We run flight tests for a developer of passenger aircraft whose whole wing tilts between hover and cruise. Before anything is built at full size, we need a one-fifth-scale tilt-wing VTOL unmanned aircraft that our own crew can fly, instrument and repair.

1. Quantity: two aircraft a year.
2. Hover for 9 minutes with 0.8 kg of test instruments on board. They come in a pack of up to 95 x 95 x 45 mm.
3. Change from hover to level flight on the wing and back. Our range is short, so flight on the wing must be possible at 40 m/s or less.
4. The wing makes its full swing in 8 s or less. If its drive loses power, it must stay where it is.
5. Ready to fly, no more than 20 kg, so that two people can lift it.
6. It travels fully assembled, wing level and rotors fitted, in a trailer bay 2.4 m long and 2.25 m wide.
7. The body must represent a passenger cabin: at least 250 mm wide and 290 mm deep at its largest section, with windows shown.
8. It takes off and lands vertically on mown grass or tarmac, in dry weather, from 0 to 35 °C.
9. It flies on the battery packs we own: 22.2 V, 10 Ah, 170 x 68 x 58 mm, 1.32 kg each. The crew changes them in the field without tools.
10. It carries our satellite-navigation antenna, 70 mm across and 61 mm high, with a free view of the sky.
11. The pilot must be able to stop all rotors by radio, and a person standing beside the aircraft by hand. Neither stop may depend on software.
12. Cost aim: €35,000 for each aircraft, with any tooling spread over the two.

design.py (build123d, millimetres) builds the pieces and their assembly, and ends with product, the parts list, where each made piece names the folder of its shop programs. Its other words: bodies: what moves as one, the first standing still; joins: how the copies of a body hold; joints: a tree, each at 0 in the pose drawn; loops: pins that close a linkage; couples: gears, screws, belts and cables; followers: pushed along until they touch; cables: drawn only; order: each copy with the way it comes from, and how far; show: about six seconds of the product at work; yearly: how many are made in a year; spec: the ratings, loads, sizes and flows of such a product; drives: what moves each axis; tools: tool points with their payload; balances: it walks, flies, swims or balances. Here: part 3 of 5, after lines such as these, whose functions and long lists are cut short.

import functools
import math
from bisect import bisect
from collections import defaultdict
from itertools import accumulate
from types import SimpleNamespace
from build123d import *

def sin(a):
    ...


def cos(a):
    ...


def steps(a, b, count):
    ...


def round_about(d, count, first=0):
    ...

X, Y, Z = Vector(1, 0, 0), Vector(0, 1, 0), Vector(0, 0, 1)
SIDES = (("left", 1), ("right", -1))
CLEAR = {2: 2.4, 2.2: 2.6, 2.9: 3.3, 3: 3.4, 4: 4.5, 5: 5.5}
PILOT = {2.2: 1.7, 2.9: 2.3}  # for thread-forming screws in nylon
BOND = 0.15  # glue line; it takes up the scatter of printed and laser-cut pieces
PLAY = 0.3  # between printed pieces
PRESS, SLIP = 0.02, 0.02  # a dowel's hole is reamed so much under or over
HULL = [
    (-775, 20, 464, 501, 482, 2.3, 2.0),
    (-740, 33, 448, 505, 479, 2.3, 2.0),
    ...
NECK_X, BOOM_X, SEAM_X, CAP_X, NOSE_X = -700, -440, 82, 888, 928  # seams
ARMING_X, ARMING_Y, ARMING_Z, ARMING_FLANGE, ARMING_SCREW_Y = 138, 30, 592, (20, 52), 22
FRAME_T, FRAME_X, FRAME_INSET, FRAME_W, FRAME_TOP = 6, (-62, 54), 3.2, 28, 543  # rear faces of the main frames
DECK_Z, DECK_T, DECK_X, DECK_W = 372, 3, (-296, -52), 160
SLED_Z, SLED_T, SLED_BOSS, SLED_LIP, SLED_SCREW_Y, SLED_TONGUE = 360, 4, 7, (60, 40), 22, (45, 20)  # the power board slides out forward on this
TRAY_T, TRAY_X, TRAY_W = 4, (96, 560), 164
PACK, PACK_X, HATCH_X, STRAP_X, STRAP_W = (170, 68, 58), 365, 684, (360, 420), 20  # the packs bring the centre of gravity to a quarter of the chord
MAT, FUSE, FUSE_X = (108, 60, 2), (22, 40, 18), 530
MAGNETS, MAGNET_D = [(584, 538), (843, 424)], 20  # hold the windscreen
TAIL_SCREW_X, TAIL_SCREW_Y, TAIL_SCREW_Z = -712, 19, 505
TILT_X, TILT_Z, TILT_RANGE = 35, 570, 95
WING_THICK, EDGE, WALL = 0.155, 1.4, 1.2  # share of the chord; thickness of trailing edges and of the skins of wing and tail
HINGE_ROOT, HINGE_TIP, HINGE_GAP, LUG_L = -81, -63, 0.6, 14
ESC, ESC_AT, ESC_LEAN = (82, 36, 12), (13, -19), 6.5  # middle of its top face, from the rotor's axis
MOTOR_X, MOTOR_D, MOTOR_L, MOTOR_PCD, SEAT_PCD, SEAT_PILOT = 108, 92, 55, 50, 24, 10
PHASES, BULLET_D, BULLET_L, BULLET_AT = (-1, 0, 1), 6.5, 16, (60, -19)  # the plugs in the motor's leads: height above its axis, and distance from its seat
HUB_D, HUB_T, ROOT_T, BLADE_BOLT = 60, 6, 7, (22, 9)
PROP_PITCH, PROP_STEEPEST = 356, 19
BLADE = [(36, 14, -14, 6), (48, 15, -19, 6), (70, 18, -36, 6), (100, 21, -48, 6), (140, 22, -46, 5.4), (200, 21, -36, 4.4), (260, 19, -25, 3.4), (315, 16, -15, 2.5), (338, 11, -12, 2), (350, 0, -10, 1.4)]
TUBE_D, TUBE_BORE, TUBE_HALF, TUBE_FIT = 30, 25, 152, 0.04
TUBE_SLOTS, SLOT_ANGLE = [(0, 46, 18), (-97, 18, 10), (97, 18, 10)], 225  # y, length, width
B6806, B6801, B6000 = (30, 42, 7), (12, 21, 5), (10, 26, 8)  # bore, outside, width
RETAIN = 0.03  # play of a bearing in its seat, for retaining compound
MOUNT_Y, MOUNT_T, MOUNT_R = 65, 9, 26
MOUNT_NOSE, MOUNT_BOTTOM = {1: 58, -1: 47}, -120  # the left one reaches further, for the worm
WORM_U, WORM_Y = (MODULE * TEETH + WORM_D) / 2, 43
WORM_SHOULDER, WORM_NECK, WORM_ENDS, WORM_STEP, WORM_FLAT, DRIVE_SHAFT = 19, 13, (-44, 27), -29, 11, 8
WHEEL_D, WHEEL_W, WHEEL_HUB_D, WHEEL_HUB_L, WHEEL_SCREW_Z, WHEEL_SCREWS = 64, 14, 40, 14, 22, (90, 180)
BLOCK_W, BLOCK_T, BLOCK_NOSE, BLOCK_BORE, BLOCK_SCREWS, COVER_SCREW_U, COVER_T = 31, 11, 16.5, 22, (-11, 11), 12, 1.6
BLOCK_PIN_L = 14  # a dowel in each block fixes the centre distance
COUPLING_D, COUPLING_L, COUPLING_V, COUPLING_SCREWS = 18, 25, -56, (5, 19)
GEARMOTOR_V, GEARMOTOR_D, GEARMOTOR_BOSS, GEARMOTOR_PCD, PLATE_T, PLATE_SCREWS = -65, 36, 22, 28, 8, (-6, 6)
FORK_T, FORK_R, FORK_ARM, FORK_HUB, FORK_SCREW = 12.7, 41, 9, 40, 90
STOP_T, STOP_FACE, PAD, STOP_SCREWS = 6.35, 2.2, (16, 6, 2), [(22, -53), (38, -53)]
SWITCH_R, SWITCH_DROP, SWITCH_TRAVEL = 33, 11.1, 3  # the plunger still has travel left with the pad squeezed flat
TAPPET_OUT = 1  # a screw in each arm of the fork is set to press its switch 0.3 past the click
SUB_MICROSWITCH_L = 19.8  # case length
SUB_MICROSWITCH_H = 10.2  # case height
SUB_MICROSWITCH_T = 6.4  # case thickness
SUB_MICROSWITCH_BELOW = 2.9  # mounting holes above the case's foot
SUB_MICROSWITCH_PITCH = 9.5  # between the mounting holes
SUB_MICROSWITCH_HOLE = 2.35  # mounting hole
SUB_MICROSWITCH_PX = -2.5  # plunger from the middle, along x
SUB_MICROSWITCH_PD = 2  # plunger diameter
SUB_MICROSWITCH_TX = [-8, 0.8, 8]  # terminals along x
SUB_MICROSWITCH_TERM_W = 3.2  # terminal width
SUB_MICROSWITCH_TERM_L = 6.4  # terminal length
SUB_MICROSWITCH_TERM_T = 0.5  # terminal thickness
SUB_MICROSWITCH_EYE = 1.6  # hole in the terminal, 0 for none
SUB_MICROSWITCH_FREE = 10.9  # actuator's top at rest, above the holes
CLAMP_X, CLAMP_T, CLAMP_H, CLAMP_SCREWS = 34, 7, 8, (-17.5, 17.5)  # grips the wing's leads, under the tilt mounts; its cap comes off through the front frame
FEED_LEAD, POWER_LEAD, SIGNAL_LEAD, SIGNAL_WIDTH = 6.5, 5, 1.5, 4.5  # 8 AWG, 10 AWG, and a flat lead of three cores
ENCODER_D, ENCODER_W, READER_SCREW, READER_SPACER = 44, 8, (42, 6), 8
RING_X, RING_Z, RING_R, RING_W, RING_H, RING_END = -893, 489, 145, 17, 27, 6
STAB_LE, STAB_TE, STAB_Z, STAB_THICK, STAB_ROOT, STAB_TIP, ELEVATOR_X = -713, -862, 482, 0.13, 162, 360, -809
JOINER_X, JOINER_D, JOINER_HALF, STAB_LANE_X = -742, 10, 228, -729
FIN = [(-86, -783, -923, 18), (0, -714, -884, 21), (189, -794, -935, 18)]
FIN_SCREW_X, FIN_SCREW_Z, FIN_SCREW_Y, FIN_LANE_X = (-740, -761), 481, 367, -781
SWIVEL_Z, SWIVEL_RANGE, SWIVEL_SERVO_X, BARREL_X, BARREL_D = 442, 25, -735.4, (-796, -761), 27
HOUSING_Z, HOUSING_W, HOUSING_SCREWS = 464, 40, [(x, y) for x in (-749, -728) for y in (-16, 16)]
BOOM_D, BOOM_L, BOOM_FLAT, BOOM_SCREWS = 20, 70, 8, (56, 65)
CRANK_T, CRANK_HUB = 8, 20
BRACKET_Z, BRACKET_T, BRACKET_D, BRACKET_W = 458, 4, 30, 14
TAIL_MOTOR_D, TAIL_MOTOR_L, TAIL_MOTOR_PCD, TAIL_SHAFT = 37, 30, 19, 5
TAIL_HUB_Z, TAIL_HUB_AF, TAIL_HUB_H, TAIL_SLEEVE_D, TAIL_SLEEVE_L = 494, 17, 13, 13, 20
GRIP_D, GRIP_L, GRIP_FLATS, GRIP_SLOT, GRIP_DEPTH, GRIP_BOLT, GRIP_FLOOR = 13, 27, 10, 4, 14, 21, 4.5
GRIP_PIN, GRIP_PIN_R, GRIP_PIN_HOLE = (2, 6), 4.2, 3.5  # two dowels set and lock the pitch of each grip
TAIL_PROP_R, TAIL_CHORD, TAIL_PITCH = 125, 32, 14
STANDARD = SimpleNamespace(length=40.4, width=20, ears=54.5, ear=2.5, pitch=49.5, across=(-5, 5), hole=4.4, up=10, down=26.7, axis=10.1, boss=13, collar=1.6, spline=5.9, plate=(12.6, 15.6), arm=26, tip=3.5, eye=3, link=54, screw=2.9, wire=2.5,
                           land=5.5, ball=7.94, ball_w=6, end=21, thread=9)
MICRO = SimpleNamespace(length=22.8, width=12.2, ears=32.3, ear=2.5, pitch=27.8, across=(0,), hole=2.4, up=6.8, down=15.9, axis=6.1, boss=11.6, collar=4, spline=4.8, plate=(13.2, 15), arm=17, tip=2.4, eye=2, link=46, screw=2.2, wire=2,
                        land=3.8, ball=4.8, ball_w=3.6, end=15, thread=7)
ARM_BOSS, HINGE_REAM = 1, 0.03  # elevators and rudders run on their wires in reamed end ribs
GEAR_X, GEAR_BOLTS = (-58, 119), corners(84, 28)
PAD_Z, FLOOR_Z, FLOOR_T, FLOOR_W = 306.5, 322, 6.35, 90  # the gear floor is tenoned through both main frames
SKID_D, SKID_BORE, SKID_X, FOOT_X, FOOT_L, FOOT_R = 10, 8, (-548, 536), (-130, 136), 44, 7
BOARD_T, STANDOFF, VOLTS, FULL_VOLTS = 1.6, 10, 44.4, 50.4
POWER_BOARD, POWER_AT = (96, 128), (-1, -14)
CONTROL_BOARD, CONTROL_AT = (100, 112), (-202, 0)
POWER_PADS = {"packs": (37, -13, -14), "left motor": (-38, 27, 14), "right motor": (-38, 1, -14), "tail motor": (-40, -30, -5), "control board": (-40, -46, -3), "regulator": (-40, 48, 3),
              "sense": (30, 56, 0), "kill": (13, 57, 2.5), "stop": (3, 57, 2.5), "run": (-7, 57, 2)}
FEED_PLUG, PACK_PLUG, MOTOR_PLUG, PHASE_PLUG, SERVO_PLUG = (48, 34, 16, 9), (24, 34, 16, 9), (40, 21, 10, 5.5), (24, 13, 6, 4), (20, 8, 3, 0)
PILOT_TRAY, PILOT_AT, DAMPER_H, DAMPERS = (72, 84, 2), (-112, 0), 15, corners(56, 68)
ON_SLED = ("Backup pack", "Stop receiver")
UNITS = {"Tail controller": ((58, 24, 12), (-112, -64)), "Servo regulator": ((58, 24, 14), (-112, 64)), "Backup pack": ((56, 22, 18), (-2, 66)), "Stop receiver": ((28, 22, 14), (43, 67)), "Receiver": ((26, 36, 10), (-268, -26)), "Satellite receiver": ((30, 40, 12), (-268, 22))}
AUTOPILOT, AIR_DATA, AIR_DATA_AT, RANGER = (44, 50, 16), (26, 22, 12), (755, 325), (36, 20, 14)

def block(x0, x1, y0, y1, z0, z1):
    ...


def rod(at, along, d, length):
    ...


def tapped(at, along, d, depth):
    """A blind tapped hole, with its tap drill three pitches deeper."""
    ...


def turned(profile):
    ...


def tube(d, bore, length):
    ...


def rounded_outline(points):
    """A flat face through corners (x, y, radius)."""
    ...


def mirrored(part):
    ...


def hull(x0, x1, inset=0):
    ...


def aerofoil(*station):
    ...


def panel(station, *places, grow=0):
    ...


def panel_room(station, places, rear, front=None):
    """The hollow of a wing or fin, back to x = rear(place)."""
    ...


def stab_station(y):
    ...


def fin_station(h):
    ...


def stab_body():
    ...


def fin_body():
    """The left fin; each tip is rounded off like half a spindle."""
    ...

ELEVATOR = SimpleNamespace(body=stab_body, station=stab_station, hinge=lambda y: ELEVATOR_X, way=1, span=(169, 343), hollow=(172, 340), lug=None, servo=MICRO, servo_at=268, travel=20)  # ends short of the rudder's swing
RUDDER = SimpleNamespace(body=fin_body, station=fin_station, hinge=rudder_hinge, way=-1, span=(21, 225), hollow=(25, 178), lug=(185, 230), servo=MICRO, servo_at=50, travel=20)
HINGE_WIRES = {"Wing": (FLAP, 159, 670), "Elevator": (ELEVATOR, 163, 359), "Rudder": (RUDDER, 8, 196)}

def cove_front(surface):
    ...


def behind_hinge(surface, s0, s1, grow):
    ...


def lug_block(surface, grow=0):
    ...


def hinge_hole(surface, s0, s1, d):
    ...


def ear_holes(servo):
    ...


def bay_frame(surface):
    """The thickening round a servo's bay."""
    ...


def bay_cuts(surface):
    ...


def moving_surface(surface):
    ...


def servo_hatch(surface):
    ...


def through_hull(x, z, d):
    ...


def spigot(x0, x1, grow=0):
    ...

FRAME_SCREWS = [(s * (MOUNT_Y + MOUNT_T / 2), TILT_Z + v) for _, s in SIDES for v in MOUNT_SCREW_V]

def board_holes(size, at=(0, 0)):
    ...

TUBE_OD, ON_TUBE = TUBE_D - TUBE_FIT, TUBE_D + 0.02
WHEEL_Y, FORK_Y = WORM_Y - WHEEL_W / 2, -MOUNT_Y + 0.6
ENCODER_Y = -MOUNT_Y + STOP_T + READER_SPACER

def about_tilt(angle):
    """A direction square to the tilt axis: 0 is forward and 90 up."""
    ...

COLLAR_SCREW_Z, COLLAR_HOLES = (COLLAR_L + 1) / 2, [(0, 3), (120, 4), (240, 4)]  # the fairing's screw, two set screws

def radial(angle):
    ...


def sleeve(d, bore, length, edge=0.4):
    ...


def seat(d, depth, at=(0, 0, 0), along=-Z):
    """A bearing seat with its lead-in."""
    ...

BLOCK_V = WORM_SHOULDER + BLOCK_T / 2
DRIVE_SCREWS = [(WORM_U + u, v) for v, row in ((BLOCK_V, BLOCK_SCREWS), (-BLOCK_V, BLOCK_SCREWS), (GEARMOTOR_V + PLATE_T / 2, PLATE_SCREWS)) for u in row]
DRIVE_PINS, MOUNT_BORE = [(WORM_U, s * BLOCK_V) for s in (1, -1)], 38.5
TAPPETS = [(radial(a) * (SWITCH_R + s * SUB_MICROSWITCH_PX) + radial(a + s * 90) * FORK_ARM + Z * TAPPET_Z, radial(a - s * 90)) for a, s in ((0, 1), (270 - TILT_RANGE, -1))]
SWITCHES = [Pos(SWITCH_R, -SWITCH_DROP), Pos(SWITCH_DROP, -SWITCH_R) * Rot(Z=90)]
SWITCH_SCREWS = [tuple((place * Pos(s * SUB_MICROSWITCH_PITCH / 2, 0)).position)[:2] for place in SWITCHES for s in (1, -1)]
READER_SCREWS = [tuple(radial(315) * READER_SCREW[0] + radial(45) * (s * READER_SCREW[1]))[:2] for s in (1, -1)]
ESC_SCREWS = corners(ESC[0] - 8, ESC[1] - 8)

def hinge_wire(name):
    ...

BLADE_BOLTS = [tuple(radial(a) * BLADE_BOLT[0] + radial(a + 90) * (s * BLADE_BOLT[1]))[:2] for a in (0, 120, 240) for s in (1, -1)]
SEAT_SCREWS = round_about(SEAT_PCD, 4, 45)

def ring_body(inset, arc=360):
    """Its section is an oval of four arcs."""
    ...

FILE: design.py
def make_tail_ring():
    disc = lambda r: rod((RING_X, 0, 400), Z, 2 * r, 200)
    with BuildPart() as tail:
        add(hull(HULL[0][0], NECK_X))
        add(panel(stab_station, -STAB_ROOT, STAB_ROOT))
        add(disc(RING_R - 5), mode=Mode.SUBTRACT)
        add(ring_body(0))
        rooms = [panel_room(stab_station, (s * 60, s * (STAB_ROOT - 3)), lambda y: STAB_TE + 28, JOINER_X - 7) - disc(RING_R + RING_W / 2 + 1) for _, s in SIDES]
        add([ring_body(WALL, 330), *rooms], mode=Mode.SUBTRACT)
        add([spigot(JOINER_X + 7, NECK_X + 1, 0.15), block(HULL[0][0], NECK_X + 1, -HOUSING_W / 2 - PLAY, HOUSING_W / 2 + PLAY, 400, HOUSING_Z)], mode=Mode.SUBTRACT)
        holes = [through_hull(JOINER_X, STAB_Z, JOINER_D + 2 * BOND), through_hull(STAB_LANE_X, STAB_Z, 10)]
        holes += [rod((x, s * (STAB_ROOT - 5), STAB_Z), Y * s, 10, 6) for x in (-765, -790) for _, s in SIDES]
        holes += [rod(Vector(RING_X, 0, RING_Z) + radial(a) * RING_R, -Z, 5, 20) for a in (25, 100, 150, 210, 260, 335)]  # let the powder out
        holes += [hole for _, s in SIDES for hole in (rod((TAIL_SCREW_X, s * TAIL_SCREW_Y, STAB_Z), Z, CLEAR[4], 40), rod((TAIL_SCREW_X, s * TAIL_SCREW_Y, TAIL_SCREW_Z), Z, 8, 10))]
        holes += [rod((x, y, HOUSING_Z), Z, 4, 5.5) for x, y in HOUSING_SCREWS]
        add(holes, mode=Mode.SUBTRACT)
    return tail.part


def make_stab_joiner():
    return tube(JOINER_D, JOINER_D - 2, 2 * JOINER_HALF)


def make_stabiliser_left():
    with BuildPart() as stab:
        add(stab_body())
        add([panel_room(stab_station, ys, cove_front(ELEVATOR)) - bay_frame(ELEVATOR) for ys in ((STAB_ROOT + 5, JOINER_HALF - 8), (JOINER_HALF + 2, STAB_TIP - 12))], mode=Mode.SUBTRACT)
        add(behind_hinge(ELEVATOR, ELEVATOR.span[0] - 1, ELEVATOR.span[1] + 1, HINGE_GAP), mode=Mode.SUBTRACT)
        holes = [rod((JOINER_X, STAB_ROOT, STAB_Z), Y, JOINER_D + 2 * BOND, JOINER_HALF - STAB_ROOT + 0.5), hinge_hole(ELEVATOR, HINGE_WIRES["Elevator"][1], STAB_TIP + 1, MICRO.wire + 2 * BOND)]
        holes += [rod((x, STAB_ROOT, STAB_Z), Y, 10, JOINER_HALF - STAB_ROOT + 4) for x in (STAB_LANE_X, -765, -790)]
        holes += [rod((FIN_LANE_X, STAB_TIP, STAB_Z), -Y, 10, 14), *(rod((x, STAB_TIP, FIN_SCREW_Z), -Y, 5, 13) for x in FIN_SCREW_X)]
        add([*holes, *bay_cuts(ELEVATOR)], mode=Mode.SUBTRACT)
    return stab.part


def make_fin_left():
    with BuildPart() as fin:
        add(fin_body())
        rooms = [panel_room(fin_station, (14, 180), cove_front(RUDDER)) - bay_frame(RUDDER), panel_room(fin_station, (FIN[0][0] + 1, -13), lambda h: fin_station(h)[2] + 24)]
        add(rooms, mode=Mode.SUBTRACT)
        add(behind_hinge(RUDDER, RUDDER.span[0] - 1, RUDDER.span[1], HINGE_GAP) - lug_block(RUDDER), mode=Mode.SUBTRACT)
        add(panel(stab_station, STAB_TIP - 20, STAB_TIP, grow=0.2), mode=Mode.SUBTRACT)  # socket for the tailplane
        a, b = (fin_station(h)[0](FIN_LANE_X, 0) for h in (-16, 17))
        holes = [rod(a, b - a, 10, (b - a).length), rod(a + X * -18, b - a, 8, (b - a).length), hinge_hole(RUDDER, HINGE_WIRES["Rudder"][1], 210, MICRO.wire + 2 * BOND)]
        holes += [hole for x in FIN_SCREW_X for hole in (rod((x, STAB_TIP - 1, FIN_SCREW_Z), Y, CLEAR[4], 12), rod((x, FIN_SCREW_Y, FIN_SCREW_Z), Y, 9, 10))]
        add([*holes, *bay_cuts(RUDDER)], mode=Mode.SUBTRACT)
    return fin.part


def make_stabiliser_right():
    return mirrored(make_stabiliser_left())


def make_fin_right():
    return mirrored(make_fin_left())


def make_elevator_left():
    return moving_surface(ELEVATOR)


def make_elevator_right():
    return mirrored(make_elevator_left())


def make_rudder_left():
    return moving_surface(RUDDER)


def make_rudder_right():
    return mirrored(make_rudder_left())


def make_elevator_hatch_left():
    return servo_hatch(ELEVATOR)


def make_elevator_hatch_right():
    return mirrored(make_elevator_hatch_left())


def make_rudder_hatch_left():
    return servo_hatch(RUDDER)


def make_rudder_hatch_right():
    return mirrored(make_rudder_hatch_left())


def make_elevator_hinge_wire():
    return hinge_wire("Elevator")


def make_rudder_hinge_wire():
    return hinge_wire("Rudder")


SWIVEL_SERVO = Plane((SWIVEL_SERVO_X, 0, SWIVEL_Z), Z, -X)
CRANK_X = SWIVEL_SERVO_X - STANDARD.plate[1] - 1
HOUSING_SEATS = [((BARREL_X[0], 0, SWIVEL_Z), X), ((BARREL_X[1], 0, SWIVEL_Z), -X)]


def make_swivel_housing():
    s, half = STANDARD, BARREL_D / 2
    with BuildPart() as housing:
        add(rod((BARREL_X[0], 0, SWIVEL_Z), X, BARREL_D, BARREL_X[1] - BARREL_X[0]))
        with BuildSketch(Plane.YZ.offset(BARREL_X[0])):
            with Locations((0, SWIVEL_Z - 4)):
                RectangleRounded(BARREL_D + 3, HOUSING_Z - SWIVEL_Z + 4, 3, align=(Align.CENTER, Align.MIN))
        extrude(amount=BARREL_X[1] - BARREL_X[0])
        add(block(BARREL_X[1] - 4, SWIVEL_SERVO_X - s.ear, -12.5, 12.5, SWIVEL_Z + CRANK_HUB / 2 + 2, HOUSING_Z))  # bridge over the crank
        add(block(BARREL_X[1] + 4, HOUSING_SCREWS[-1][0] + 5, -HOUSING_W / 2, HOUSING_W / 2, HOUSING_Z - 4, HOUSING_Z))
        add(SWIVEL_SERVO * block(-s.length + 0.5, HOUSING_Z - SWIVEL_Z, -half, half, s.ear, s.ear + 7))  # frame of the servo
        cuts = [SWIVEL_SERVO * block(s.axis - s.length - 0.25, s.axis + 0.25, -s.width / 2 - 0.25, s.width / 2 + 0.25, 0, s.up + 1), *(SWIVEL_SERVO * rod((x, y, s.ear), Z, PILOT[s.screw], 8) for x, y in ear_holes(s))]
        cuts += [rod((BARREL_X[0], 0, SWIVEL_Z), X, B6801[1] - 3, BARREL_X[1] - BARREL_X[0]), *(cut for at, along in HOUSING_SEATS for cut in seat(B6801[1] + RETAIN, B6801[2], at, along))]
        cuts += [SWIVEL_SERVO * rod((0, 0, s.ear), Z, B6801[1] + 1, 7)]  # lets the boring head through
        cuts += [rod((x, y, HOUSING_Z), -Z, CLEAR[3], 4) for x, y in HOUSING_SCREWS] + [rod((CRANK_X - CRANK_T / 2, 0, HOUSING_Z), -Z, 4, 12)]  # the last lets the key reach the crank
        cuts += [block(BARREL_X[0] + 8, BARREL_X[1] - 4, s * (half + 0.5), s * 20, HOUSING_Z - 8, HOUSING_Z - 5) for _, s in SIDES]
        add(cuts, mode=Mode.SUBTRACT)
    return housing.part


BOOM_JOURNAL = CRANK_X - 1 - BARREL_X[0]
BOOM_KEY_Z, BOOM_KEY = BARREL_X[0] - CRANK_X + CRANK_T / 2, 5
BOOM = [(0, -BOOM_JOURNAL), (B6801[0] / 2 - 0.51, -BOOM_JOURNAL), (B6801[0] / 2 - 0.01, 0.5 - BOOM_JOURNAL), (B6801[0] / 2 - 0.01, 0), (7.4, 0), (7.4, 1), (BOOM_D / 2 - 0.5, 1), (BOOM_D / 2, 1.5), (BOOM_D / 2, BOOM_L - 0.5), (BOOM_D / 2 - 0.5, BOOM_L), (0, BOOM_L)]
BOOM_FLAT_Z = BOOM_SCREWS[0] - 6
BOOM_TAPS = [((BOOM_FLAT, 0, z), -X, 3, 9) for z in BOOM_SCREWS]


def make_boom():
    """z aft from the rear bearing, x up; one flat takes the motor's bracket, the other the crank's set screw."""
    with BuildPart() as boom:
        add(turned(BOOM))
        add([block(BOOM_FLAT, BOOM_D, -BOOM_D, BOOM_D, BOOM_FLAT_Z, BOOM_L), block(BOOM_KEY, BOOM_D, -BOOM_D, BOOM_D, -BOOM_JOURNAL, BOOM_KEY_Z + 3)], mode=Mode.SUBTRACT)
        add([hole for tap in BOOM_TAPS for hole in tapped(*tap)], mode=Mode.SUBTRACT)
    return boom.part


CRANK_BOSS, CRANK_TIP, CRANK_BORE = 14.8, 4.5, B6801[0] + 0.02


def crank_outline():
    with BuildSketch() as outline:
        with BuildLine():
            a = math.degrees(math.acos((CRANK_HUB / 2 - CRANK_TIP) / STANDARD.arm))
            hub, tip = radial(180 - a) * (CRANK_HUB / 2), radial(180 - a) * CRANK_TIP - X * STANDARD.arm
            ThreePointArc(hub, X * (CRANK_HUB / 2), (hub.X, -hub.Y))
            ThreePointArc(tip, X * (-STANDARD.arm - CRANK_TIP), (tip.X, -tip.Y))
            Line(hub, tip), Line((hub.X, -hub.Y), (tip.X, -tip.Y))
        make_face()
    return outline.sketch


def make_crank():
    """z aft from the servo's arm, x up."""
    with BuildPart() as crank:
        extrude(crank_outline(), amount=CRANK_T, dir=Z)
        add(rod(Z * CRANK_T, Z, CRANK_BOSS, 1))
        add([rod((0, 0, 0), Z, CRANK_BORE, CRANK_T + 1), rod(X * -STANDARD.arm, Z, CLEAR[3], CRANK_T), rod(Z * (CRANK_T / 2), X, 3, CRANK_HUB)], mode=Mode.SUBTRACT)  # M3
    return crank.part


BRACKET_FOOT = (BARREL_X[0] - BOOM_L - RING_X, BARREL_X[0] - BOOM_FLAT_Z - 1 - RING_X)
BRACKET_DROP, BRACKET_BORE = BRACKET_Z - SWIVEL_Z - BOOM_FLAT, 8
BRACKET_SCREWS = [(BARREL_X[0] - z - RING_X, 0) for z in BOOM_SCREWS]

TAIL_MOTOR_SCREWS = round_about(TAIL_MOTOR_PCD, 4, 45)


def bracket_outline():
    with BuildSketch() as outline:
        Circle(BRACKET_D / 2)
        Rectangle(BRACKET_FOOT[1], BRACKET_W, align=(Align.MIN, Align.CENTER))
        fillet(outline.vertices().filter_by(lambda v: 0 < v.X < BRACKET_D / 2 and abs(v.Y) > 1), 7)
    return outline.sketch


def make_motor_bracket():
    """About the tail rotor's axis; the motor hangs under z = 0."""
    with BuildPart() as bracket:
        extrude(bracket_outline(), amount=BRACKET_T)
        add(block(*BRACKET_FOOT, -BRACKET_W / 2, BRACKET_W / 2, -BRACKET_DROP, 0))
        add([rod((0, 0, 0), Z, BRACKET_BORE, BRACKET_T), *(rod((x, y, BRACKET_T), -Z, CLEAR[3], 20) for x, y in TAIL_MOTOR_SCREWS + BRACKET_SCREWS)], mode=Mode.SUBTRACT)
    return bracket.part


TAIL_HUB_FOOT, TAIL_HUB_BORE = -TAIL_HUB_H / 2 - TAIL_SLEEVE_L, TAIL_SHAFT + 0.02
TAIL_HUB_SCREWS, TAIL_HUB_FLATS = (TAIL_HUB_FOOT + 5, TAIL_HUB_FOOT + 14), (90, 210, 330)
HUB_PINS = [(radial(a) * (TAIL_HUB_AF / 2) + Z * (s * GRIP_PIN_R), -radial(a)) for a in TAIL_HUB_FLATS for s in (1, -1)]
GRIP_PINS = [radial(-TAIL_PITCH) * (s * GRIP_PIN_R) for s in (1, -1)]


def make_tail_hub():
    with BuildPart() as hub:
        with BuildSketch(Plane.XY.offset(-TAIL_HUB_H / 2)):
            RegularPolygon(TAIL_HUB_AF / 2, 6, major_radius=False)
        extrude(amount=TAIL_HUB_H)
        add(rod(Z * TAIL_HUB_FOOT, Z, TAIL_SLEEVE_D, TAIL_SLEEVE_L))
        add([rod(Z * TAIL_HUB_FOOT, Z, TAIL_HUB_BORE, 40), *(rod((0, 0, 0), radial(a), 3, 10) for a in TAIL_HUB_FLATS), *(rod(Z * z, Y, 3, 10) for z in TAIL_HUB_SCREWS)], mode=Mode.SUBTRACT)  # M3
        add([rod(at, along, GRIP_PIN[0] - PRESS, GRIP_PIN_HOLE) for at, along in HUB_PINS], mode=Mode.SUBTRACT)
    return hub.part


GRIP = [(CLEAR[3] / 2, 0), (GRIP_D / 2 - 0.4, 0), (GRIP_D / 2, 0.4), (GRIP_D / 2, GRIP_L - 1), (GRIP_D / 2 - 1, GRIP_L), (3, GRIP_L), (3, GRIP_FLOOR), (CLEAR[3] / 2, GRIP_FLOOR)]


def make_blade_grip():
    """z outward from the hub; the blade's bolt lies along x."""
    with BuildPart() as grip:
        add(turned(GRIP))
        add([block(x0, x1, -GRIP_D, GRIP_D, GRIP_L - GRIP_DEPTH, GRIP_L) for x0, x1 in ((-GRIP_D, -GRIP_FLATS / 2), (-GRIP_SLOT / 2, GRIP_SLOT / 2), (GRIP_FLATS / 2, GRIP_D))], mode=Mode.SUBTRACT)
        add([rod((-GRIP_D, 0, GRIP_BOLT), X, 3.1, 2 * GRIP_D), *(rod(at, Z, GRIP_PIN[0] + SLIP, GRIP_PIN_HOLE) for at in GRIP_PINS)], mode=Mode.SUBTRACT)
    return grip.part


# ================================================================ standard parts
CAP_HEAD, BUTTON_HEAD, PAN_HEAD = {2: 3.8, 3: 5.5, 4: 7, 5: 8.5}, {3: 5.7, 4: 7.6}, {2.2: (4.2, 1.8), 2.9: (5.5, 2.4)}
CAP_KEY, SMALL_KEY = {2: 1.5, 3: 2.5, 4: 3, 5: 4}, {3: 2, 4: 2.5}
WASHER = (9, 4.3, 0.8)


def socket_screw(d, length, head, key, depth):
    with BuildPart() as screw:
        add(turned([(0, -length), (0.38 * d, -length), (d / 2, 0.12 * d - length), *head, (0, head[-1][1])]))
        with BuildSketch(Plane.XY.offset(head[-1][1])):
            RegularPolygon(key / 2, 6, major_radius=False)
        extrude(amount=-depth, mode=Mode.SUBTRACT)
    return screw.part


def make_cap_screw(d, length):
    r = CAP_HEAD[d] / 2
    return socket_screw(d, length, [(d / 2, 0), (r, 0), (r, 0.9 * d), (0.9 * r, d)], CAP_KEY[d], 0.55 * d)


def make_button_screw(d, length):
    r = BUTTON_HEAD[d] / 2
    return socket_screw(d, length, [(d / 2, 0), (r, 0), (r, 0.1 * d), (0.78 * r, 0.36 * d), (0.45 * r, 0.55 * d)], SMALL_KEY[d], 0.35 * d)


def make_countersunk_screw(d, length):
    return socket_screw(d, length, [(d / 2, -0.62 * d), (1.12 * d, 0)], SMALL_KEY[d], 0.44 * d)


def make_set_screw(d, length):
    return socket_screw(d, length, [(d / 2, 0)], d / 2, 0.45 * d)


def make_tapping_screw(d, length):
    head, high = PAN_HEAD[d]
    with BuildPart() as screw:
        add(turned([(0, -length), (0.1 * d, -length), (d / 2, 0.8 * d - length), (d / 2, 0), (head / 2, 0), (head / 2, 0.58 * high), (head / 3, high), (0, high)]))
        with Locations((0, 0, high)):
            for turn in (0, 90):
                Box(head / 2, head / 8, high, rotation=(0, 0, turn), mode=Mode.SUBTRACT)
    return screw.part


def hexagon(flats, bore, high):
    with BuildPart() as part:
        with BuildSketch():
            RegularPolygon(flats / 2, 6, major_radius=False)
            Circle(bore / 2, mode=Mode.SUBTRACT)
        extrude(amount=high)
    return part.part


def make_lock_nut():
    with BuildPart() as nut:
        add(hexagon(5.5, 3, 2.4))
        add(turned([(1.5, 2.4), (2.6, 2.4), (2.6, 3.6), (2.2, 4), (1.5, 4)]))
    return nut.part


def make_nut():
    return hexagon(5.5, 3, 2.4)


def make_small_nut():
    return hexagon(4, 2, 1.6)


def make_dowel_pin(d, length):
    edge = 0.12 * d
    return turned([(0, 0), (d / 2 - edge / 2, 0), (d / 2, edge), (d / 2, length - edge), (d / 2 - edge / 2, length), (0, length)])


def make_washer():
    return tube(*WASHER)


def make_insert(d, length):
    return turned([(d / 2, 0), (d / 2, -length), (d / 2 + 0.5, -length), (d / 2 + 0.5, 0)])


def make_standoff():
    return hexagon(5.5, 3, STANDOFF)


def make_reader_spacer():
    return tube(6, 3.2, READER_SPACER)


def make_magnet():
    return turned([(0, 0), (MAGNET_D / 2, 0), (MAGNET_D / 2, 3), (0, 3)])


def link_rod(s):
    """Length of the threaded rod between a servo's two ball ends."""
    return s.link - 2 * (s.end - s.thread)


def make_threaded_rod(s):
    return turned([(0, 0), (0, -link_rod(s)), (s.eye / 2, -link_rod(s)), (s.eye / 2, 0)])


def make_inner_ring(size, land):
    return turned(sleeve(land, size[0], size[2], 0.15))


def make_outer_ring(size, land):
    return turned(sleeve(size[1], land + 0.2, size[2], 0.25))


# ================================================================ bought units
def make_rod_end(s):
    """Its bore lies along y, its shank along -z."""
    half, shank = 0.375 * s.ball_w, 2 * s.eye + 0.5
    with BuildPart() as end:
        add([rod((0, -half, 0), Y, 4 * s.eye, 2 * half), rod((0, 0, -s.ball), -Z, shank, s.end - s.ball), block(0.3 - shank / 2, shank / 2 - 0.3, -half, half, -s.ball - 1, 0)])
        if s is STANDARD:
            add(hexagon(7, 3, 3).moved(Pos(Z=-s.end)))
        add(rod((0, 0, -s.end), Z, s.eye, s.thread + 1), mode=Mode.SUBTRACT)
        Sphere(s.ball / 2 + 0.03, rotation=(90, 0, 0), mode=Mode.SUBTRACT)
    return end.part


def make_rod_end_ball(s):
    with BuildPart() as ball:
        Sphere(s.ball / 2, rotation=(90, 0, 0))
        Box(10, s.ball_w, 10, mode=Mode.INTERSECT)
        add(rod((0, -4, 0), Y, s.eye, 8), mode=Mode.SUBTRACT)
    return ball.part


def make_servo_case(s):
    """The ears' underside lies on z = 0 and the output on the z axis; the lead leaves at +x."""
    with BuildPart() as case:
        for z, high, length in ((-s.down, s.down + s.up, s.length), (0, s.ear, s.ears)):
            with BuildSketch(Plane.XY.offset(z)):
                with Locations((s.axis - s.length / 2, 0)):
                    RectangleRounded(length, s.width, 1)
            extrude(amount=high)
        add(rod(Z * s.up, Z, s.boss, s.collar))
        add([rod(Z * (s.up + s.collar), -Z, s.spline + 0.2, 3), *(rod((x, y, 0), Z, s.hole, s.ear) for x, y in ear_holes(s))], mode=Mode.SUBTRACT)
    return case.part


def make_servo_output(s):
    """The splined shaft with its arm, which points along x."""
    (z0, z1), hub = s.plate, s.spline / 2 + 1.6
    with BuildPart() as output:
        with BuildSketch(Plane.XY.offset(z0)):
            Polygon((0, -s.tip - 0.6), (s.arm, -s.tip), (s.arm, s.tip), (0, s.tip + 0.6), align=None)
            with Locations((s.arm, 0)):
                Circle(s.tip)
        extrude(amount=z1 - z0)
        add([rod(Z * (s.up + s.collar - 2.9), Z, s.spline, 4), rod(Z * (s.up + s.collar + 0.4), Z, 2 * hub, z1 - s.up - s.collar - 0.4), rod(Z * z1, Z, s.spline - 0.6, 1.4)])
        add(rod((s.arm, 0, z1), Z, s.land, ARM_BOSS))
        add(rod((s.arm, 0, z0), Z, s.eye, 5), mode=Mode.SUBTRACT)
    return output.part


GEARBOX_L, GEARMOTOR_L, GEARMOTOR_POLES = 40, 97, 12


def make_gearmotor():
    r = GEARMOTOR_D / 2
    with BuildPart() as motor:
        add(turned([(4.1, -7), (0, -7), (0, -GEARMOTOR_L - 2), (5.7, -GEARMOTOR_L - 2), (5.7, -GEARMOTOR_L), (r - 1, -GEARMOTOR_L), (r - 0.1, 1 - GEARMOTOR_L), (r - 0.1, -GEARBOX_L - 0.5), (r - 0.5, -GEARBOX_L), (r, 0.4 - GEARBOX_L),
                    (r, -0.4), (r - 0.4, 0), (GEARMOTOR_BOSS / 2, 0), (GEARMOTOR_BOSS / 2, 2.5), (4.1, 2.5)]))
        add([block(s * GEARMOTOR_POLES - 0.25, s * GEARMOTOR_POLES + 0.25, -1.6, 1.6, -GEARMOTOR_L - 6, -GEARMOTOR_L) for s in (1, -1)])  # terminals
        add([rod((x, y, 0), -Z, 3, 7) for x, y in round_about(GEARMOTOR_PCD, 4, 45)], mode=Mode.SUBTRACT)
    return motor.part


def make_gearmotor_shaft():
    with BuildPart() as shaft:
        add(turned([(0, -7), (4, -7), (4, 19.6), (3.6, 20), (0, 20)]))
        add(block(3, 5, -4, 4, 5, 20), mode=Mode.SUBTRACT)
    return shaft.part


def make_sub_microswitch_case():
    top = SUB_MICROSWITCH_H - SUB_MICROSWITCH_BELOW
    with BuildPart() as case:
        with Locations((0, top - SUB_MICROSWITCH_H / 2, SUB_MICROSWITCH_T / 2)):
            Box(SUB_MICROSWITCH_L, SUB_MICROSWITCH_H, SUB_MICROSWITCH_T)
        chamfer(case.edges().filter_by(Axis.Z), 0.4)
        with Locations((-SUB_MICROSWITCH_PITCH / 2, 0, SUB_MICROSWITCH_T / 2), (SUB_MICROSWITCH_PITCH / 2, 0, SUB_MICROSWITCH_T / 2)):
            Cylinder(SUB_MICROSWITCH_HOLE / 2, SUB_MICROSWITCH_T, mode=Mode.SUBTRACT)
        with Locations(Location((SUB_MICROSWITCH_PX, top - 2, SUB_MICROSWITCH_T / 2), (90, 0, 0))):
            Cylinder(SUB_MICROSWITCH_PD / 2 + 0.05, 2 * (SWITCH_TRAVEL - 0.8), mode=Mode.SUBTRACT)  # the plunger's guide
        with BuildSketch(Plane.XY.offset(SUB_MICROSWITCH_T - 1.2)):
            with Locations((0, top - SUB_MICROSWITCH_H / 2)):
                Rectangle(SUB_MICROSWITCH_L, SUB_MICROSWITCH_H)
                Rectangle(SUB_MICROSWITCH_L - 0.4, SUB_MICROSWITCH_H - 0.4, mode=Mode.SUBTRACT)
        extrude(amount=0.15, mode=Mode.SUBTRACT)  # joint of case and cover
    return case.part


def make_sub_microswitch_plunger():
    foot = SUB_MICROSWITCH_H - SUB_MICROSWITCH_BELOW - 1.2
    with BuildPart() as plunger:
        with Locations(Location((SUB_MICROSWITCH_PX, (SUB_MICROSWITCH_FREE + foot) / 2, SUB_MICROSWITCH_T / 2), (90, 0, 0))):
            Cylinder(SUB_MICROSWITCH_PD / 2, SUB_MICROSWITCH_FREE - foot)
        fillet(plunger.edges().group_by(Axis.Y)[-1], SUB_MICROSWITCH_PD / 5)
    return plunger.part


def make_sub_microswitch_terminals():
    with BuildPart() as tabs:
        with Locations(*[(x, -SUB_MICROSWITCH_BELOW - SUB_MICROSWITCH_TERM_L / 2, SUB_MICROSWITCH_T / 2) for x in SUB_MICROSWITCH_TX]):
            Box(SUB_MICROSWITCH_TERM_T, SUB_MICROSWITCH_TERM_L, SUB_MICROSWITCH_TERM_W)
        if SUB_MICROSWITCH_EYE:
            with Locations(*[Location((x, -SUB_MICROSWITCH_BELOW - SUB_MICROSWITCH_TERM_L + 2.2, SUB_MICROSWITCH_T / 2), (0, 90, 0)) for x in SUB_MICROSWITCH_TX]):
                Cylinder(SUB_MICROSWITCH_EYE / 2, 2, mode=Mode.SUBTRACT)
    return tabs.part


def make_encoder_ring():
    return turned(sleeve(ENCODER_D, TUBE_D + 0.02, ENCODER_W))


READER_T = 6


def make_encoder_reader():
    """About the ring's axis, along x."""
    r, across = READER_SCREW
    with BuildPart() as reader:
        add([block(ENCODER_D / 2 + 0.8, r - 4, -7, 7, 0, ENCODER_W), block(r - 4, r + 4, -across - 4, across + 4, 0, READER_T)])
        add([rod((r, s * across, 0), Z, CLEAR[3], READER_T) for s in (1, -1)], mode=Mode.SUBTRACT)
    return reader.part


MOTOR_BASE_D, MOTOR_CAN, MOTOR_SHAFT, MOTOR_CORE, MOTOR_TEETH = 84, (13, 41), 15, 34, 36
MOTOR_CAP_L, MOTOR_SEAT_D, MOTOR_TAP = 50, 34, 7


def wall_slots(count, r, z, length, width, first=0):
    with BuildPart() as slots:
        for a in steps(first, first + 360, count)[:-1]:
            with BuildSketch(Plane(radial(a) * (r - 6) + Z * z, radial(a + 90), radial(a))):
                SlotOverall(length, width)
            extrude(amount=7)
    return slots.part.solids()


def make_motor_base():
    r = MOTOR_BASE_D / 2
    with BuildPart() as base:
        add(turned([(MOTOR_SHAFT / 2 + 0.05, 0), (r - 4, 0), (r, 3), (r, 12), (r - 2.5, 12), (r - 2.5, 4), (31, 4), (29, 9), (MOTOR_CORE / 2, 9), (MOTOR_CORE / 2, 43), (MOTOR_SHAFT / 2 + 0.05, 43)]))
        add([*wall_slots(8, r, 7.5, 22, 5, 22.5), *(rod((x, y, 0), Z, 4, MOTOR_TAP) for x, y in round_about(MOTOR_PCD, 4, 45))], mode=Mode.SUBTRACT)
    return base.part


def make_motor_stator():
    with BuildPart() as stator:
        with BuildSketch(Plane.XY.offset(MOTOR_CAN[0] - 2)):
            Circle(28.5)
            with PolarLocations(33, MOTOR_TEETH):
                Rectangle(12, 4.2)
            Circle(MOTOR_CORE / 2, mode=Mode.SUBTRACT)
        extrude(amount=MOTOR_CAN[1] - MOTOR_CAN[0] + 5)
    return stator.part


def make_motor_can():
    """Fine cooling grooves run round it."""
    r, (z0, z1) = MOTOR_D / 2, MOTOR_CAN
    grooves = [p for z in steps(z0 + 7, z1 - 3, 4) for p in ((r, z - 0.5), (r - 0.5, z), (r, z + 0.5))]
    return turned([(r - 6, z0), (r - 0.6, z0), (r, z0 + 0.6), *grooves, (r, z1), (r - 6, z1)])


def make_motor_cap():
    r, z, top = MOTOR_D / 2 - 0.3, MOTOR_CAN[1], MOTOR_L + HUB_T + ROOT_T + 5
    with BuildPart() as cap:
        add(turned([(0, 1), (MOTOR_SHAFT / 2, 1), (MOTOR_SHAFT / 2, 43.1), (MOTOR_SEAT_D / 2, 43.1), (MOTOR_SEAT_D / 2, MOTOR_CAP_L - 2), (r - 3, MOTOR_CAP_L - 2), (r - 3, z), (r, z), (r, MOTOR_CAP_L - 1.5), (r - 2, MOTOR_CAP_L),
                    (MOTOR_SEAT_D / 2, MOTOR_CAP_L + 1), (MOTOR_SEAT_D / 2, MOTOR_L), (SEAT_PILOT / 2, MOTOR_L), (SEAT_PILOT / 2, top - 0.6), (SEAT_PILOT / 2 - 0.6, top), (0, top)]))
        add([*wall_slots(12, r, z + 4, 17, 5), *(rod((x, y, MOTOR_CAP_L - 2), Z, 13, 4) for x, y in round_about(64, 12))], mode=Mode.SUBTRACT)
        add([rod((x, y, MOTOR_L), -Z, 4, MOTOR_TAP + 1) for x, y in SEAT_SCREWS], mode=Mode.SUBTRACT)
    return cap.part


def blade(hand):
    """Along x, with z forward; hand 1 turns right-handed about z."""
    outlines = []
    for r, le, te, thick in BLADE:
        share = min((r - BLADE[0][0]) / 55, 1)
        a = min(math.degrees(math.atan(PROP_PITCH / (2 * math.pi * r))) * share, PROP_STEEPEST)
        rise = lambda c, t: t + 0.16 * share * (le - c) * (c - te) / (le - te)
        outlines.append(aerofoil(lambda c, t: Vector(r, hand * ((c + 8) * cos(a) - rise(c, t) * sin(a) - 8), (c + 8) * sin(a) + rise(c, t) * cos(a)), le, te, thick))
    with BuildPart() as part:
        add(Solid.make_loft(outlines))
        extrude(rounded_outline([(12, -15, 3), (BLADE[0][0] + 1, -15, 0), (BLADE[0][0] + 1, 15, 0), (12, 15, 3)]), amount=ROOT_T / 2, both=True)
        add([rod((x, y, -ROOT_T), Z, 4.1, 2 * ROOT_T) for x, y in BLADE_BOLTS[:2]], mode=Mode.SUBTRACT)
    return part.part


def make_blade_left():
    return blade(1)


def make_blade_right():
    return blade(-1)


def make_tail_blade():
    """In the frame of its grip."""
    tip = TAIL_PROP_R - TAIL_HUB_AF / 2
    rows = [(GRIP_L + 3, 6, -6, 3.6), (GRIP_L + 20, 9, 9 - TAIL_CHORD, 3.6), (tip - 8, 9, 11 - TAIL_CHORD, 3), (tip, 3, 13 - TAIL_CHORD, 1.8)]
    with BuildPart() as part:
        add(Solid.make_loft([aerofoil(lambda c, t: Vector(t, -c, z), le, te, thick) for z, le, te, thick in rows], ruled=True))
        with BuildSketch(Plane.YZ.offset(-GRIP_SLOT / 2)):
            with Locations((0, GRIP_BOLT)):
                Circle(7)
                Rectangle(13, GRIP_L + 3.5 - GRIP_BOLT, align=(Align.CENTER, Align.MIN))
                Circle(1.55, mode=Mode.SUBTRACT)
        extrude(amount=GRIP_SLOT)
    return part.part


def make_tail_motor_base():
    r = TAIL_MOTOR_D / 2
    with BuildPart() as base:
        add(turned([(2.55, 0), (r - 3, 0), (r, -3), (r, -6), (14.5, -6), (14.5, 5 - TAIL_MOTOR_L), (2.55, 5 - TAIL_MOTOR_L)]))
        add([rod((x, y, 0), -Z, 3, 5) for x, y in TAIL_MOTOR_SCREWS], mode=Mode.SUBTRACT)
    return base.part


def make_tail_motor_bell():
    r, low, top = TAIL_MOTOR_D / 2, -TAIL_MOTOR_L, TAIL_HUB_Z + TAIL_HUB_H / 2 - BRACKET_Z
    with BuildPart() as bell:
        add(turned([(0, low), (r - 4, low), (r, low + 3), (r, -6.6), (15, -6.6), (15, low + 4.9), (TAIL_SHAFT / 2, low + 4.9), (TAIL_SHAFT / 2, top - 0.4), (TAIL_SHAFT / 2 - 0.4, top), (0, top)]))
        add([block(2, 3, -3, 3, TAIL_HUB_Z + TAIL_HUB_SCREWS[0] - 3 - BRACKET_Z, TAIL_HUB_Z + TAIL_HUB_SCREWS[1] + 3 - BRACKET_Z), *(rod((x, y, low), Z, 6, 5) for x, y in round_about(19, 6))], mode=Mode.SUBTRACT)
    return bell.part


ESC_EAR = 3.5


def make_main_controller():
    length, width, high = ESC
    with BuildPart() as case:
        with BuildSketch():
            RectangleRounded(length, width, 1)
        extrude(amount=-high)
        add([block(-length, length, y - 1, y + 1, -high, 3 - high) for y in steps(-8, 8, 4)], mode=Mode.SUBTRACT)  # cooling fins
        add([hole for x, y in ESC_SCREWS for hole in (rod((x, y, 0), -Z, CLEAR[2.2], high), rod((x, y, -ESC_EAR), -Z, 5.4, high))], mode=Mode.SUBTRACT)
    return case.part


def make_case(size):
    """A module that stands on z = 0."""
    with BuildPart() as case:
        with BuildSketch():
            RectangleRounded(*size[:2], 2.5)
        extrude(amount=size[2])
        chamfer(case.faces().sort_by(Axis.Z)[-1].edges(), 1)
    return case.part


PACK_SOCKET, PACK_POLE_Z = 12, 44


def make_plug(size):
    """A plug in a lead, along x from 0; the bevels on its minus side key it."""
    length, width, high, _ = size
    with BuildPart() as plug:
        with BuildSketch(Plane.YZ) as outline:
            Rectangle(width, high)
            chamfer(outline.vertices().group_by(Axis.X)[-1], high / 4)
        extrude(amount=length)
    return plug.part


def make_pack():
    with BuildPart() as pack:
        Box(*PACK, align=(Align.CENTER, Align.CENTER, Align.MIN))
        fillet(pack.edges().filter_by(Axis.X), 3)
        add(make_plug((PACK_SOCKET, *PACK_PLUG[1:])).moved(Pos(PACK[0] / 2, 0, PACK_POLE_Z)))  # its keyed socket, toward the hatch
    return pack.part


STRAP_T = 1.5


def make_strap(half, load):
    """Round a load of that half width and height, and under the tray."""
    high = TRAY_T + load
    with BuildPart() as strap:
        for grow, mode in ((STRAP_T, Mode.ADD), (0, Mode.SUBTRACT)):
            with BuildSketch(Plane.YZ):
                with Locations((0, high / 2)):
                    RectangleRounded(2 * (half + grow), high + 2 * grow, 0.1 + grow)
            extrude(amount=STRAP_W / 2, both=True, mode=mode)
    return strap.part


def make_damper():
    """Soft gel with a waist: four of them carry the autopilot at 26 Hz, half of what the rotors excite at the least."""
    end = [(0, 4), (2, 4), (2, 0), (6, 0), (6, 4.5), (3, 5.5)]
    return turned([*end, *((r, DAMPER_H - z) for r, z in end[::-1])])


def make_rangefinder():
    with BuildPart() as sensor:
        add(make_case(RANGER))
        add(rod((0, 0, 0), -Z, 10.2, 10))
    return sensor.part


ANTENNA_FOOT = 30


def make_antenna():
    return turned([(4, 0), (24, 0), (24, ANTENNA_FOOT - 6), (35, ANTENNA_FOOT), (35, ANTENNA_FOOT + 14), (28, ANTENNA_FOOT + 25), (14, ANTENNA_FOOT + 30), (0, ANTENNA_FOOT + 31), (0, 4), (4, 4)])


SOCKET_FLANGE, SOCKET_DEPTH, PLUG_TOP, LOOP_R, LOOP_Z = 2.5, 20, 14, 13, 25


def arming_body(grow, z0, z1):
    return make_plug((z1 - z0, FEED_PLUG[1] + grow, FEED_PLUG[2] + grow, 0)).moved(Plane((0, 0, z0), Z, -X).location)


def make_arming_socket():
    x, y = (v / 2 for v in ARMING_FLANGE)
    with BuildPart() as socket:
        add([block(-x, x, -y, y, 0, SOCKET_FLANGE), arming_body(1, -SOCKET_DEPTH, 0)])
        add([arming_body(-2, -10, SOCKET_FLANGE), *(rod((0, s * ARMING_SCREW_Y, 0), Z, CLEAR[2.2], SOCKET_FLANGE) for s in (1, -1))], mode=Mode.SUBTRACT)
    return socket.part


def make_arming_plug():
    """Its loop of cable stands above the skin, and takes a finger."""
    with BuildPart() as plug:
        add([arming_body(-2, -10, SOCKET_FLANGE), arming_body(0, SOCKET_FLANGE, PLUG_TOP)])
        with Locations((0, 0, LOOP_Z)):
            Torus(LOOP_R, FEED_LEAD / 2, rotation=(0, 90, 0))
    return plug.part


BUTTON_L = 18


def make_safety_button():
    return turned([(0, -BUTTON_L), (6, -BUTTON_L), (6, 0), (7.1, 0), (7.1, 2.5), (5, 2.5), (5, 4.5), (3, 5.5), (0, 5.8)])


def make_button_nut():
    return hexagon(14, 12, 2)


def make_bullet_plug():
    return turned([(0, 0), (BULLET_D / 2 - 0.8, 0), (BULLET_D / 2, 1.5), (BULLET_D / 2, BULLET_L - 1.5), (BULLET_D / 2 - 0.8, BULLET_L), (0, BULLET_L)])


def make_skid():
    return tube(SKID_D, SKID_BORE, SKID_X[1] - SKID_X[0])


# ================================================================ where each copy goes, and in what order
PLACES, BODIES, JOINS = defaultdict(list), defaultdict(list, fuselage=[]), []
HOME = Location()
# "glue" is epoxy on nylon, wood and tubes. On bearings, wheel, fork and encoder ring it is retaining compound, which heat releases
# "press" on an insert means that it is knurled and melted into the nylon
# Every machine screw that has no lock nut goes in with thread locker


def pose(origin, x, z):
    return Plane(origin, x, z).location


def facing(origin, out):
    return Plane(origin, z_dir=out).location


def on_side(v, side):
    return Vector(v.X, side * v.Y, v.Z)


class Bench:
    """A sub-assembly. Places and ways are given for the left side; the bench of the right side mirrors them."""

    def __init__(self, name, body="fuselage", side=1):
        self.name, self.body, self.side, self.steps = name, body, side, []

    def copy(self, name, place, body=None):
        p = Plane(place)
        PLACES[name].append(pose(*(on_side(v, self.side) for v in (p.origin, p.x_dir, p.z_dir))))
        BODIES[body or self.body].append(f"{name}-{len(PLACES[name])}")
        return f"{name}-{len(PLACES[name])}"

    def step(self, copies, way, **first):
        """way: the move that takes them out again, several such moves, or how they are fitted in place; first: a turn before it."""
        if isinstance(way, Vector):
            how = {"from": list(on_side(way, self.side).normalized()), "travel": round(way.length)}
        elif isinstance(way, list):
            how = {"path": [list(on_side(v, self.side)) for v in way]}
        else:
            how = {"in_place": way} if way else {}
        self.steps.append({"put": copies, **first, **how})

    def put(self, name, place=HOME, way=None, body=None, also=(), **joins):
        """also: the other parts of a bought unit; joins: the copies to which it is glued, pressed and so on."""
        copies = [self.copy(name, place, body), *(self.copy(*part) for part in also)]
        self.step(copies, way)
        for kind, others in joins.items():
            join(copies[0], others, kind)
        return copies if also else copies[0]

    def drive(self, name, places, out=24, body=None, **joins):
        """Screws and the like, each along its own z axis."""
        ways = defaultdict(list)
        for place in places:
            ways[tuple(round(c, 5) for c in Plane(place).z_dir)].append(self.copy(name, place, body))
        for way, copies in ways.items():
            self.step(copies, Vector(way) * out)
        for kind, others in joins.items():
            for copy in sum(ways.values(), []):
                join(copy, others, kind)
        return sum(ways.values(), [])

    def take(self, other, way=None, **first):
        self.steps.append({"group": other.name, "steps": other.steps})
        self.step(["@" + other.name], way, **first)


def join(copy, others, kind):
    JOINS.extend([copy, other, kind] for other in ([others] if isinstance(others, str) else others))


def bearing(bench, name, place, way, fixed, turning, **joins):
    """Gives the inner ring; the joins are those of the outer one."""
    return bench.put(f"Bearing {name} outer ring", place, way, fixed, also=[(f"Bearing {name} inner ring", place, turning)], **joins)[1]


def lying(x):
    return Plane.YZ.offset(x).location


TILT = Pos(TILT_X, 0, TILT_Z)
WORM_AXIS = TILT * Pos(WORM_U, WORM_Y, 0)
DECK_TOP = DECK_Z + DECK_T
BOARD_Z, PILOT_Z, TRAY_TOP = DECK_TOP + STANDOFF, DECK_TOP + DAMPER_H + PILOT_TRAY[2], DECK_Z + TRAY_T
BOARD_TOP, PACK_Z, SLED_TOP = BOARD_Z + BOARD_T, TRAY_TOP + MAT[2], SLED_Z + SLED_T
POWER_TOP = SLED_TOP + SLED_BOSS + BOARD_T


def across_tube(y):
    """x forward and y up from the tilt axis, z to the right."""
    return TILT * pose(Y * y, X, -Y)


def power_pole(name, pole=0):
    """On the power board; pole is 1 for plus and -1 for minus."""
    x, y, pitch = POWER_PADS[name]
    return Vector(POWER_AT[0] + x, POWER_AT[1] + y + pole * pitch / 2, POWER_TOP)


def unit_place(name):
    return Pos(*UNITS[name][1], SLED_TOP if name in ON_SLED else DECK_TOP)


def worm_set():
    """Each of its two bearings takes the thrust of one direction."""
    bench = Bench("worm set", "tilt worm")
    worm = bench.put("Worm", WORM_AXIS)
    for s in (1, -1):
        place = WORM_AXIS * pose(Z * (s * WORM_SHOULDER), X * -s, Z * -s)
        housing = Bench(f"worm bearing {s}")
        holder = housing.put("Worm block", place)
        inner = bearing(housing, "6000", place * Pos(Z=-B6000[2]), Z * (-s * 12), None, "tilt worm", glue=holder)
        bench.take(housing, Z * (s * 40))
        join(inner, worm, "glue")
    return bench


def gearmotor_set():
    bench, face = Bench("gearmotor set"), WORM_AXIS * Pos(Z=GEARMOTOR_V)
    bench.put("Gearmotor", face, also=[("Gearmotor shaft", face, "tilt worm")])
    bench.put("Gearmotor plate", face * Pos(Z=PLATE_T), Z * 30)
    bench.drive("Cap screw M3x12", [face * Pos(x, y, PLATE_T) for x, y in round_about(GEARMOTOR_PCD, 4, 45)])
    bench.put("Coupling", WORM_AXIS * Pos(Z=COUPLING_V), Z * 25, "tilt worm")
    bench.drive("Set screw M4x6", [WORM_AXIS * facing((COUPLING_D / 2, 0, COUPLING_V + COUPLING_SCREWS[0]), X)], body="tilt worm")
    return bench


SWITCH_PLACES = [across_tube(-MOUNT_Y) * place * Pos(Z=-STOP_T - SUB_MICROSWITCH_T) for place in SWITCHES]
LIMITS = {"lower limit": round(SUB_MICROSWITCH_FREE - SWITCH_DROP + TAPPET_OUT, 1), "upper limit": 0}  # how far each plunger is pressed with the wing down
CLAMP_PLACE = Pos(CLAMP_X, 0, TILT_Z + MOUNT_BOTTOM)


def stop_set():
    bench, face = Bench("stop set"), across_tube(-MOUNT_Y)
    stop = bench.put("Stop block", face)
    bench.put("Stop pad", face * pose((SWITCH_R + 2, -STOP_FACE, -STOP_T / 2), X, Y), Z * 10, glue=stop)
    bench.put("Stop pad", face * pose((STOP_FACE, -SWITCH_R - 1, -STOP_T / 2), Y, -X), X * -10, glue=stop)
    for place, (name, pressed) in zip(SWITCH_PLACES, LIMITS.items()):
        bench.put("Sub microswitch case", place, Y * 15, also=[("Sub microswitch terminals", place), ("Sub microswitch plunger", place * Pos(Y=-pressed), name)])
    bench.drive("Cap screw M2x12", [face * facing((u, v, -STOP_T - SUB_MICROSWITCH_T), -Z) for u, v in SWITCH_SCREWS])
    bench.drive("Reader spacer", [face * facing((u, v, -STOP_T), -Z) for u, v in READER_SCREWS])
    bench.put("Encoder reader", TILT * pose(Y * ENCODER_Y, about_tilt(315), Y), Y * 15)
    bench.drive("Cap screw M3x20", [face * facing((u, v, -STOP_T - READER_SPACER - READER_T), -Z) for u, v in READER_SCREWS])
    return bench


def tilt_unit():
    unit = Bench("tilt unit", "wing")
    shaft = unit.put("Wing tube", TILT)
    unit.put("Tube grommet", TILT * pose((0, 0, 0), Y, about_tilt(SLOT_ANGLE)), about_tilt(SLOT_ANGLE) * 20, glue=shaft)
    wheel = TILT * pose(Y * WHEEL_Y, X, Y)
    unit.put("Worm wheel", wheel, Y * 125, glue=shaft)  # its screws reach into the tube's wall
    unit.drive("Set screw M5x8", [wheel * facing(radial(a) * (WHEEL_HUB_D / 2) + Z * WHEEL_SCREW_Z, radial(a)) for a in WHEEL_SCREWS])
    unit.put("Encoder ring", TILT * facing(Y * ENCODER_Y, Y), Y * -120, glue=shaft)
    unit.put("Stop fork", across_tube(FORK_Y), Y * -110, glue=shaft)
    unit.drive("Set screw M3x10", [across_tube(FORK_Y) * facing(at + along * (FORK_ARM + TAPPET_OUT - 10), -along) for at, along in TAPPETS])
    unit.drive("Set screw M4x8", [across_tube(FORK_Y) * facing(radial(FORK_SCREW) * (FORK_HUB / 2) - Z * (FORK_T / 2), radial(FORK_SCREW))])
    for name, s in SIDES:
        mount, place = Bench(f"{name} tilt mount"), TILT * pose(Y * (s * (MOUNT_Y + MOUNT_T)), X * -s, Y * s)
        holder = mount.put(f"Tilt mount {name}", place)
        join(bearing(mount, "6806", place * Pos(Z=-B6806[2]), Y * (s * 15), None, "wing", glue=holder), shaft, "glue")
        unit.take(mount, Y * (s * 100))
        collar = TILT * pose(Y * (s * (MOUNT_Y + MOUNT_T)), Z, Y * s)
        unit.put("Collar", collar, Y * (s * 90))
        unit.drive("Set screw M4x5", [collar * facing(radial(a) * (TUBE_OD / 2 + 5) + Z * COLLAR_SCREW_Z, radial(a)) for a, _ in COLLAR_HOLES[1:]])
        unit.put("Signal grommet", TILT * pose(Y * (s * TUBE_SLOTS[-1][0]), Y, about_tilt(SLOT_ANGLE)), about_tilt(SLOT_ANGLE) * 20, glue=shaft)
    outboard = [TILT * facing((u, MOUNT_Y + MOUNT_T, v), Y) for u, v in DRIVE_SCREWS]
    unit.take(worm_set(), X * 40)
    unit.drive("Dowel pin 4x14", [TILT * facing((u, MOUNT_Y + MOUNT_T - BLOCK_PIN_L, v), Y) for u, v in DRIVE_PINS], body="fuselage", press="Tilt mount left-1")
    unit.drive("Cap screw M4x16", outboard[:4], body="fuselage")
    unit.take(gearmotor_set(), Z * -40)
    unit.drive("Cap screw M4x16", outboard[4:], body="fuselage")
    unit.drive("Set screw M4x6", [WORM_AXIS * facing((COUPLING_D / 2, 0, COUPLING_V + COUPLING_SCREWS[1]), X)], body="tilt worm")
    unit.put("Grease cover", WORM_AXIS, X * 40, "fuselage")
    unit.drive("Button screw M3x5", [WORM_AXIS * facing((-s * COVER_SCREW_U, -BLOCK_NOSE - COVER_T, s * BLOCK_V), -Y) for s in (1, -1)], 10, "fuselage")
    unit.take(stop_set(), about_tilt(315) * 60)
    unit.drive("Cap screw M4x14", [across_tube(-MOUNT_Y) * facing((u, v, -STOP_T), -Z) for u, v in STOP_SCREWS], body="fuselage")
    unit.put("Lead clamp", CLAMP_PLACE, Z * -20, "fuselage", glue=["Tilt mount left-1", "Tilt mount right-1"])
    return unit

def avionics_deck():
    bench, holes = Bench("avionics deck"), board_holes(CONTROL_BOARD, CONTROL_AT)
    deck = bench.put("Deck", Pos(Z=DECK_Z))
    bench.drive("Standoff", [Pos(x, y, DECK_TOP) for x, y in holes])
    bench.drive("Button screw M3x8", [facing((x, y, DECK_Z), -Z) for x, y in holes])
    bench.put("Control board", Pos(*CONTROL_AT, BOARD_Z), Z * 20)
    bench.drive("Button screw M3x6", [Pos(x, y, BOARD_TOP) for x, y in holes])
    dampers = [(PILOT_AT[0] + x, y) for x, y in DAMPERS]
    bench.drive("Damper", [Pos(x, y, DECK_TOP) for x, y in dampers])
    bench.drive("Button screw M4x6", [facing((x, y, DECK_Z), -Z) for x, y in dampers])
    tray = bench.put("Pilot tray", Pos(*PILOT_AT, DECK_TOP + DAMPER_H), Z * 20)
    bench.drive("Washer", [Pos(x, y, PILOT_Z) for x, y in dampers])
    bench.drive("Button screw M4x6", [Pos(x, y, PILOT_Z + WASHER[2]) for x, y in dampers])
    bench.put("Autopilot", Pos(*PILOT_AT, PILOT_Z), Z * 30, glue=tray)  # this and the other modules stand on foam tape, and peel off
    for name in UNITS:
        if name not in ON_SLED:
            bench.put(name, unit_place(name), Z * 50, glue=deck)
    return bench


def power_sled():
    bench = Bench("power sled")
    sled = bench.put("Power sled")
    bench.put("Power board", Pos(*POWER_AT, POWER_TOP - BOARD_T), Z * 20)
    bench.drive("Tapping screw 2.9x9.5", [Pos(x, y, POWER_TOP) for x, y in board_holes(POWER_BOARD, POWER_AT)])
    for name in ON_SLED:
        bench.put(name, unit_place(name), Z * 30, glue=sled)
    return bench


def frame_module():
    bench = Bench("frame module")
    bench.take(tilt_unit())

    def fit_frame(name, x, face, way):
        frame = bench.put(name, lying(x), way * 60)
        bench.drive("Washer", [facing((face, y, z), way) for y, z in FRAME_SCREWS])
        bench.drive("Cap screw M4x16", [facing(Vector(face, y, z) + way * WASHER[2], way) for y, z in FRAME_SCREWS])
        return frame

    rear = fit_frame("Rear frame", FRAME_X[0], FRAME_X[0], -X)
    floor = bench.put("Gear floor", Pos(Z=FLOOR_Z), X * 20, glue=rear)
    for x, _ in GEAR_BOLTS[::2]:
        bench.put("Gear spacer", Pos(x, 0, PAD_Z), Z * -20, glue=floor)
    join(floor, fit_frame("Front frame", FRAME_X[1], FRAME_X[1] + FRAME_T, X), "glue")
    bench.take(avionics_deck(), [Z * 3, X * -30])
    join("Deck-1", rear, "glue")
    return bench
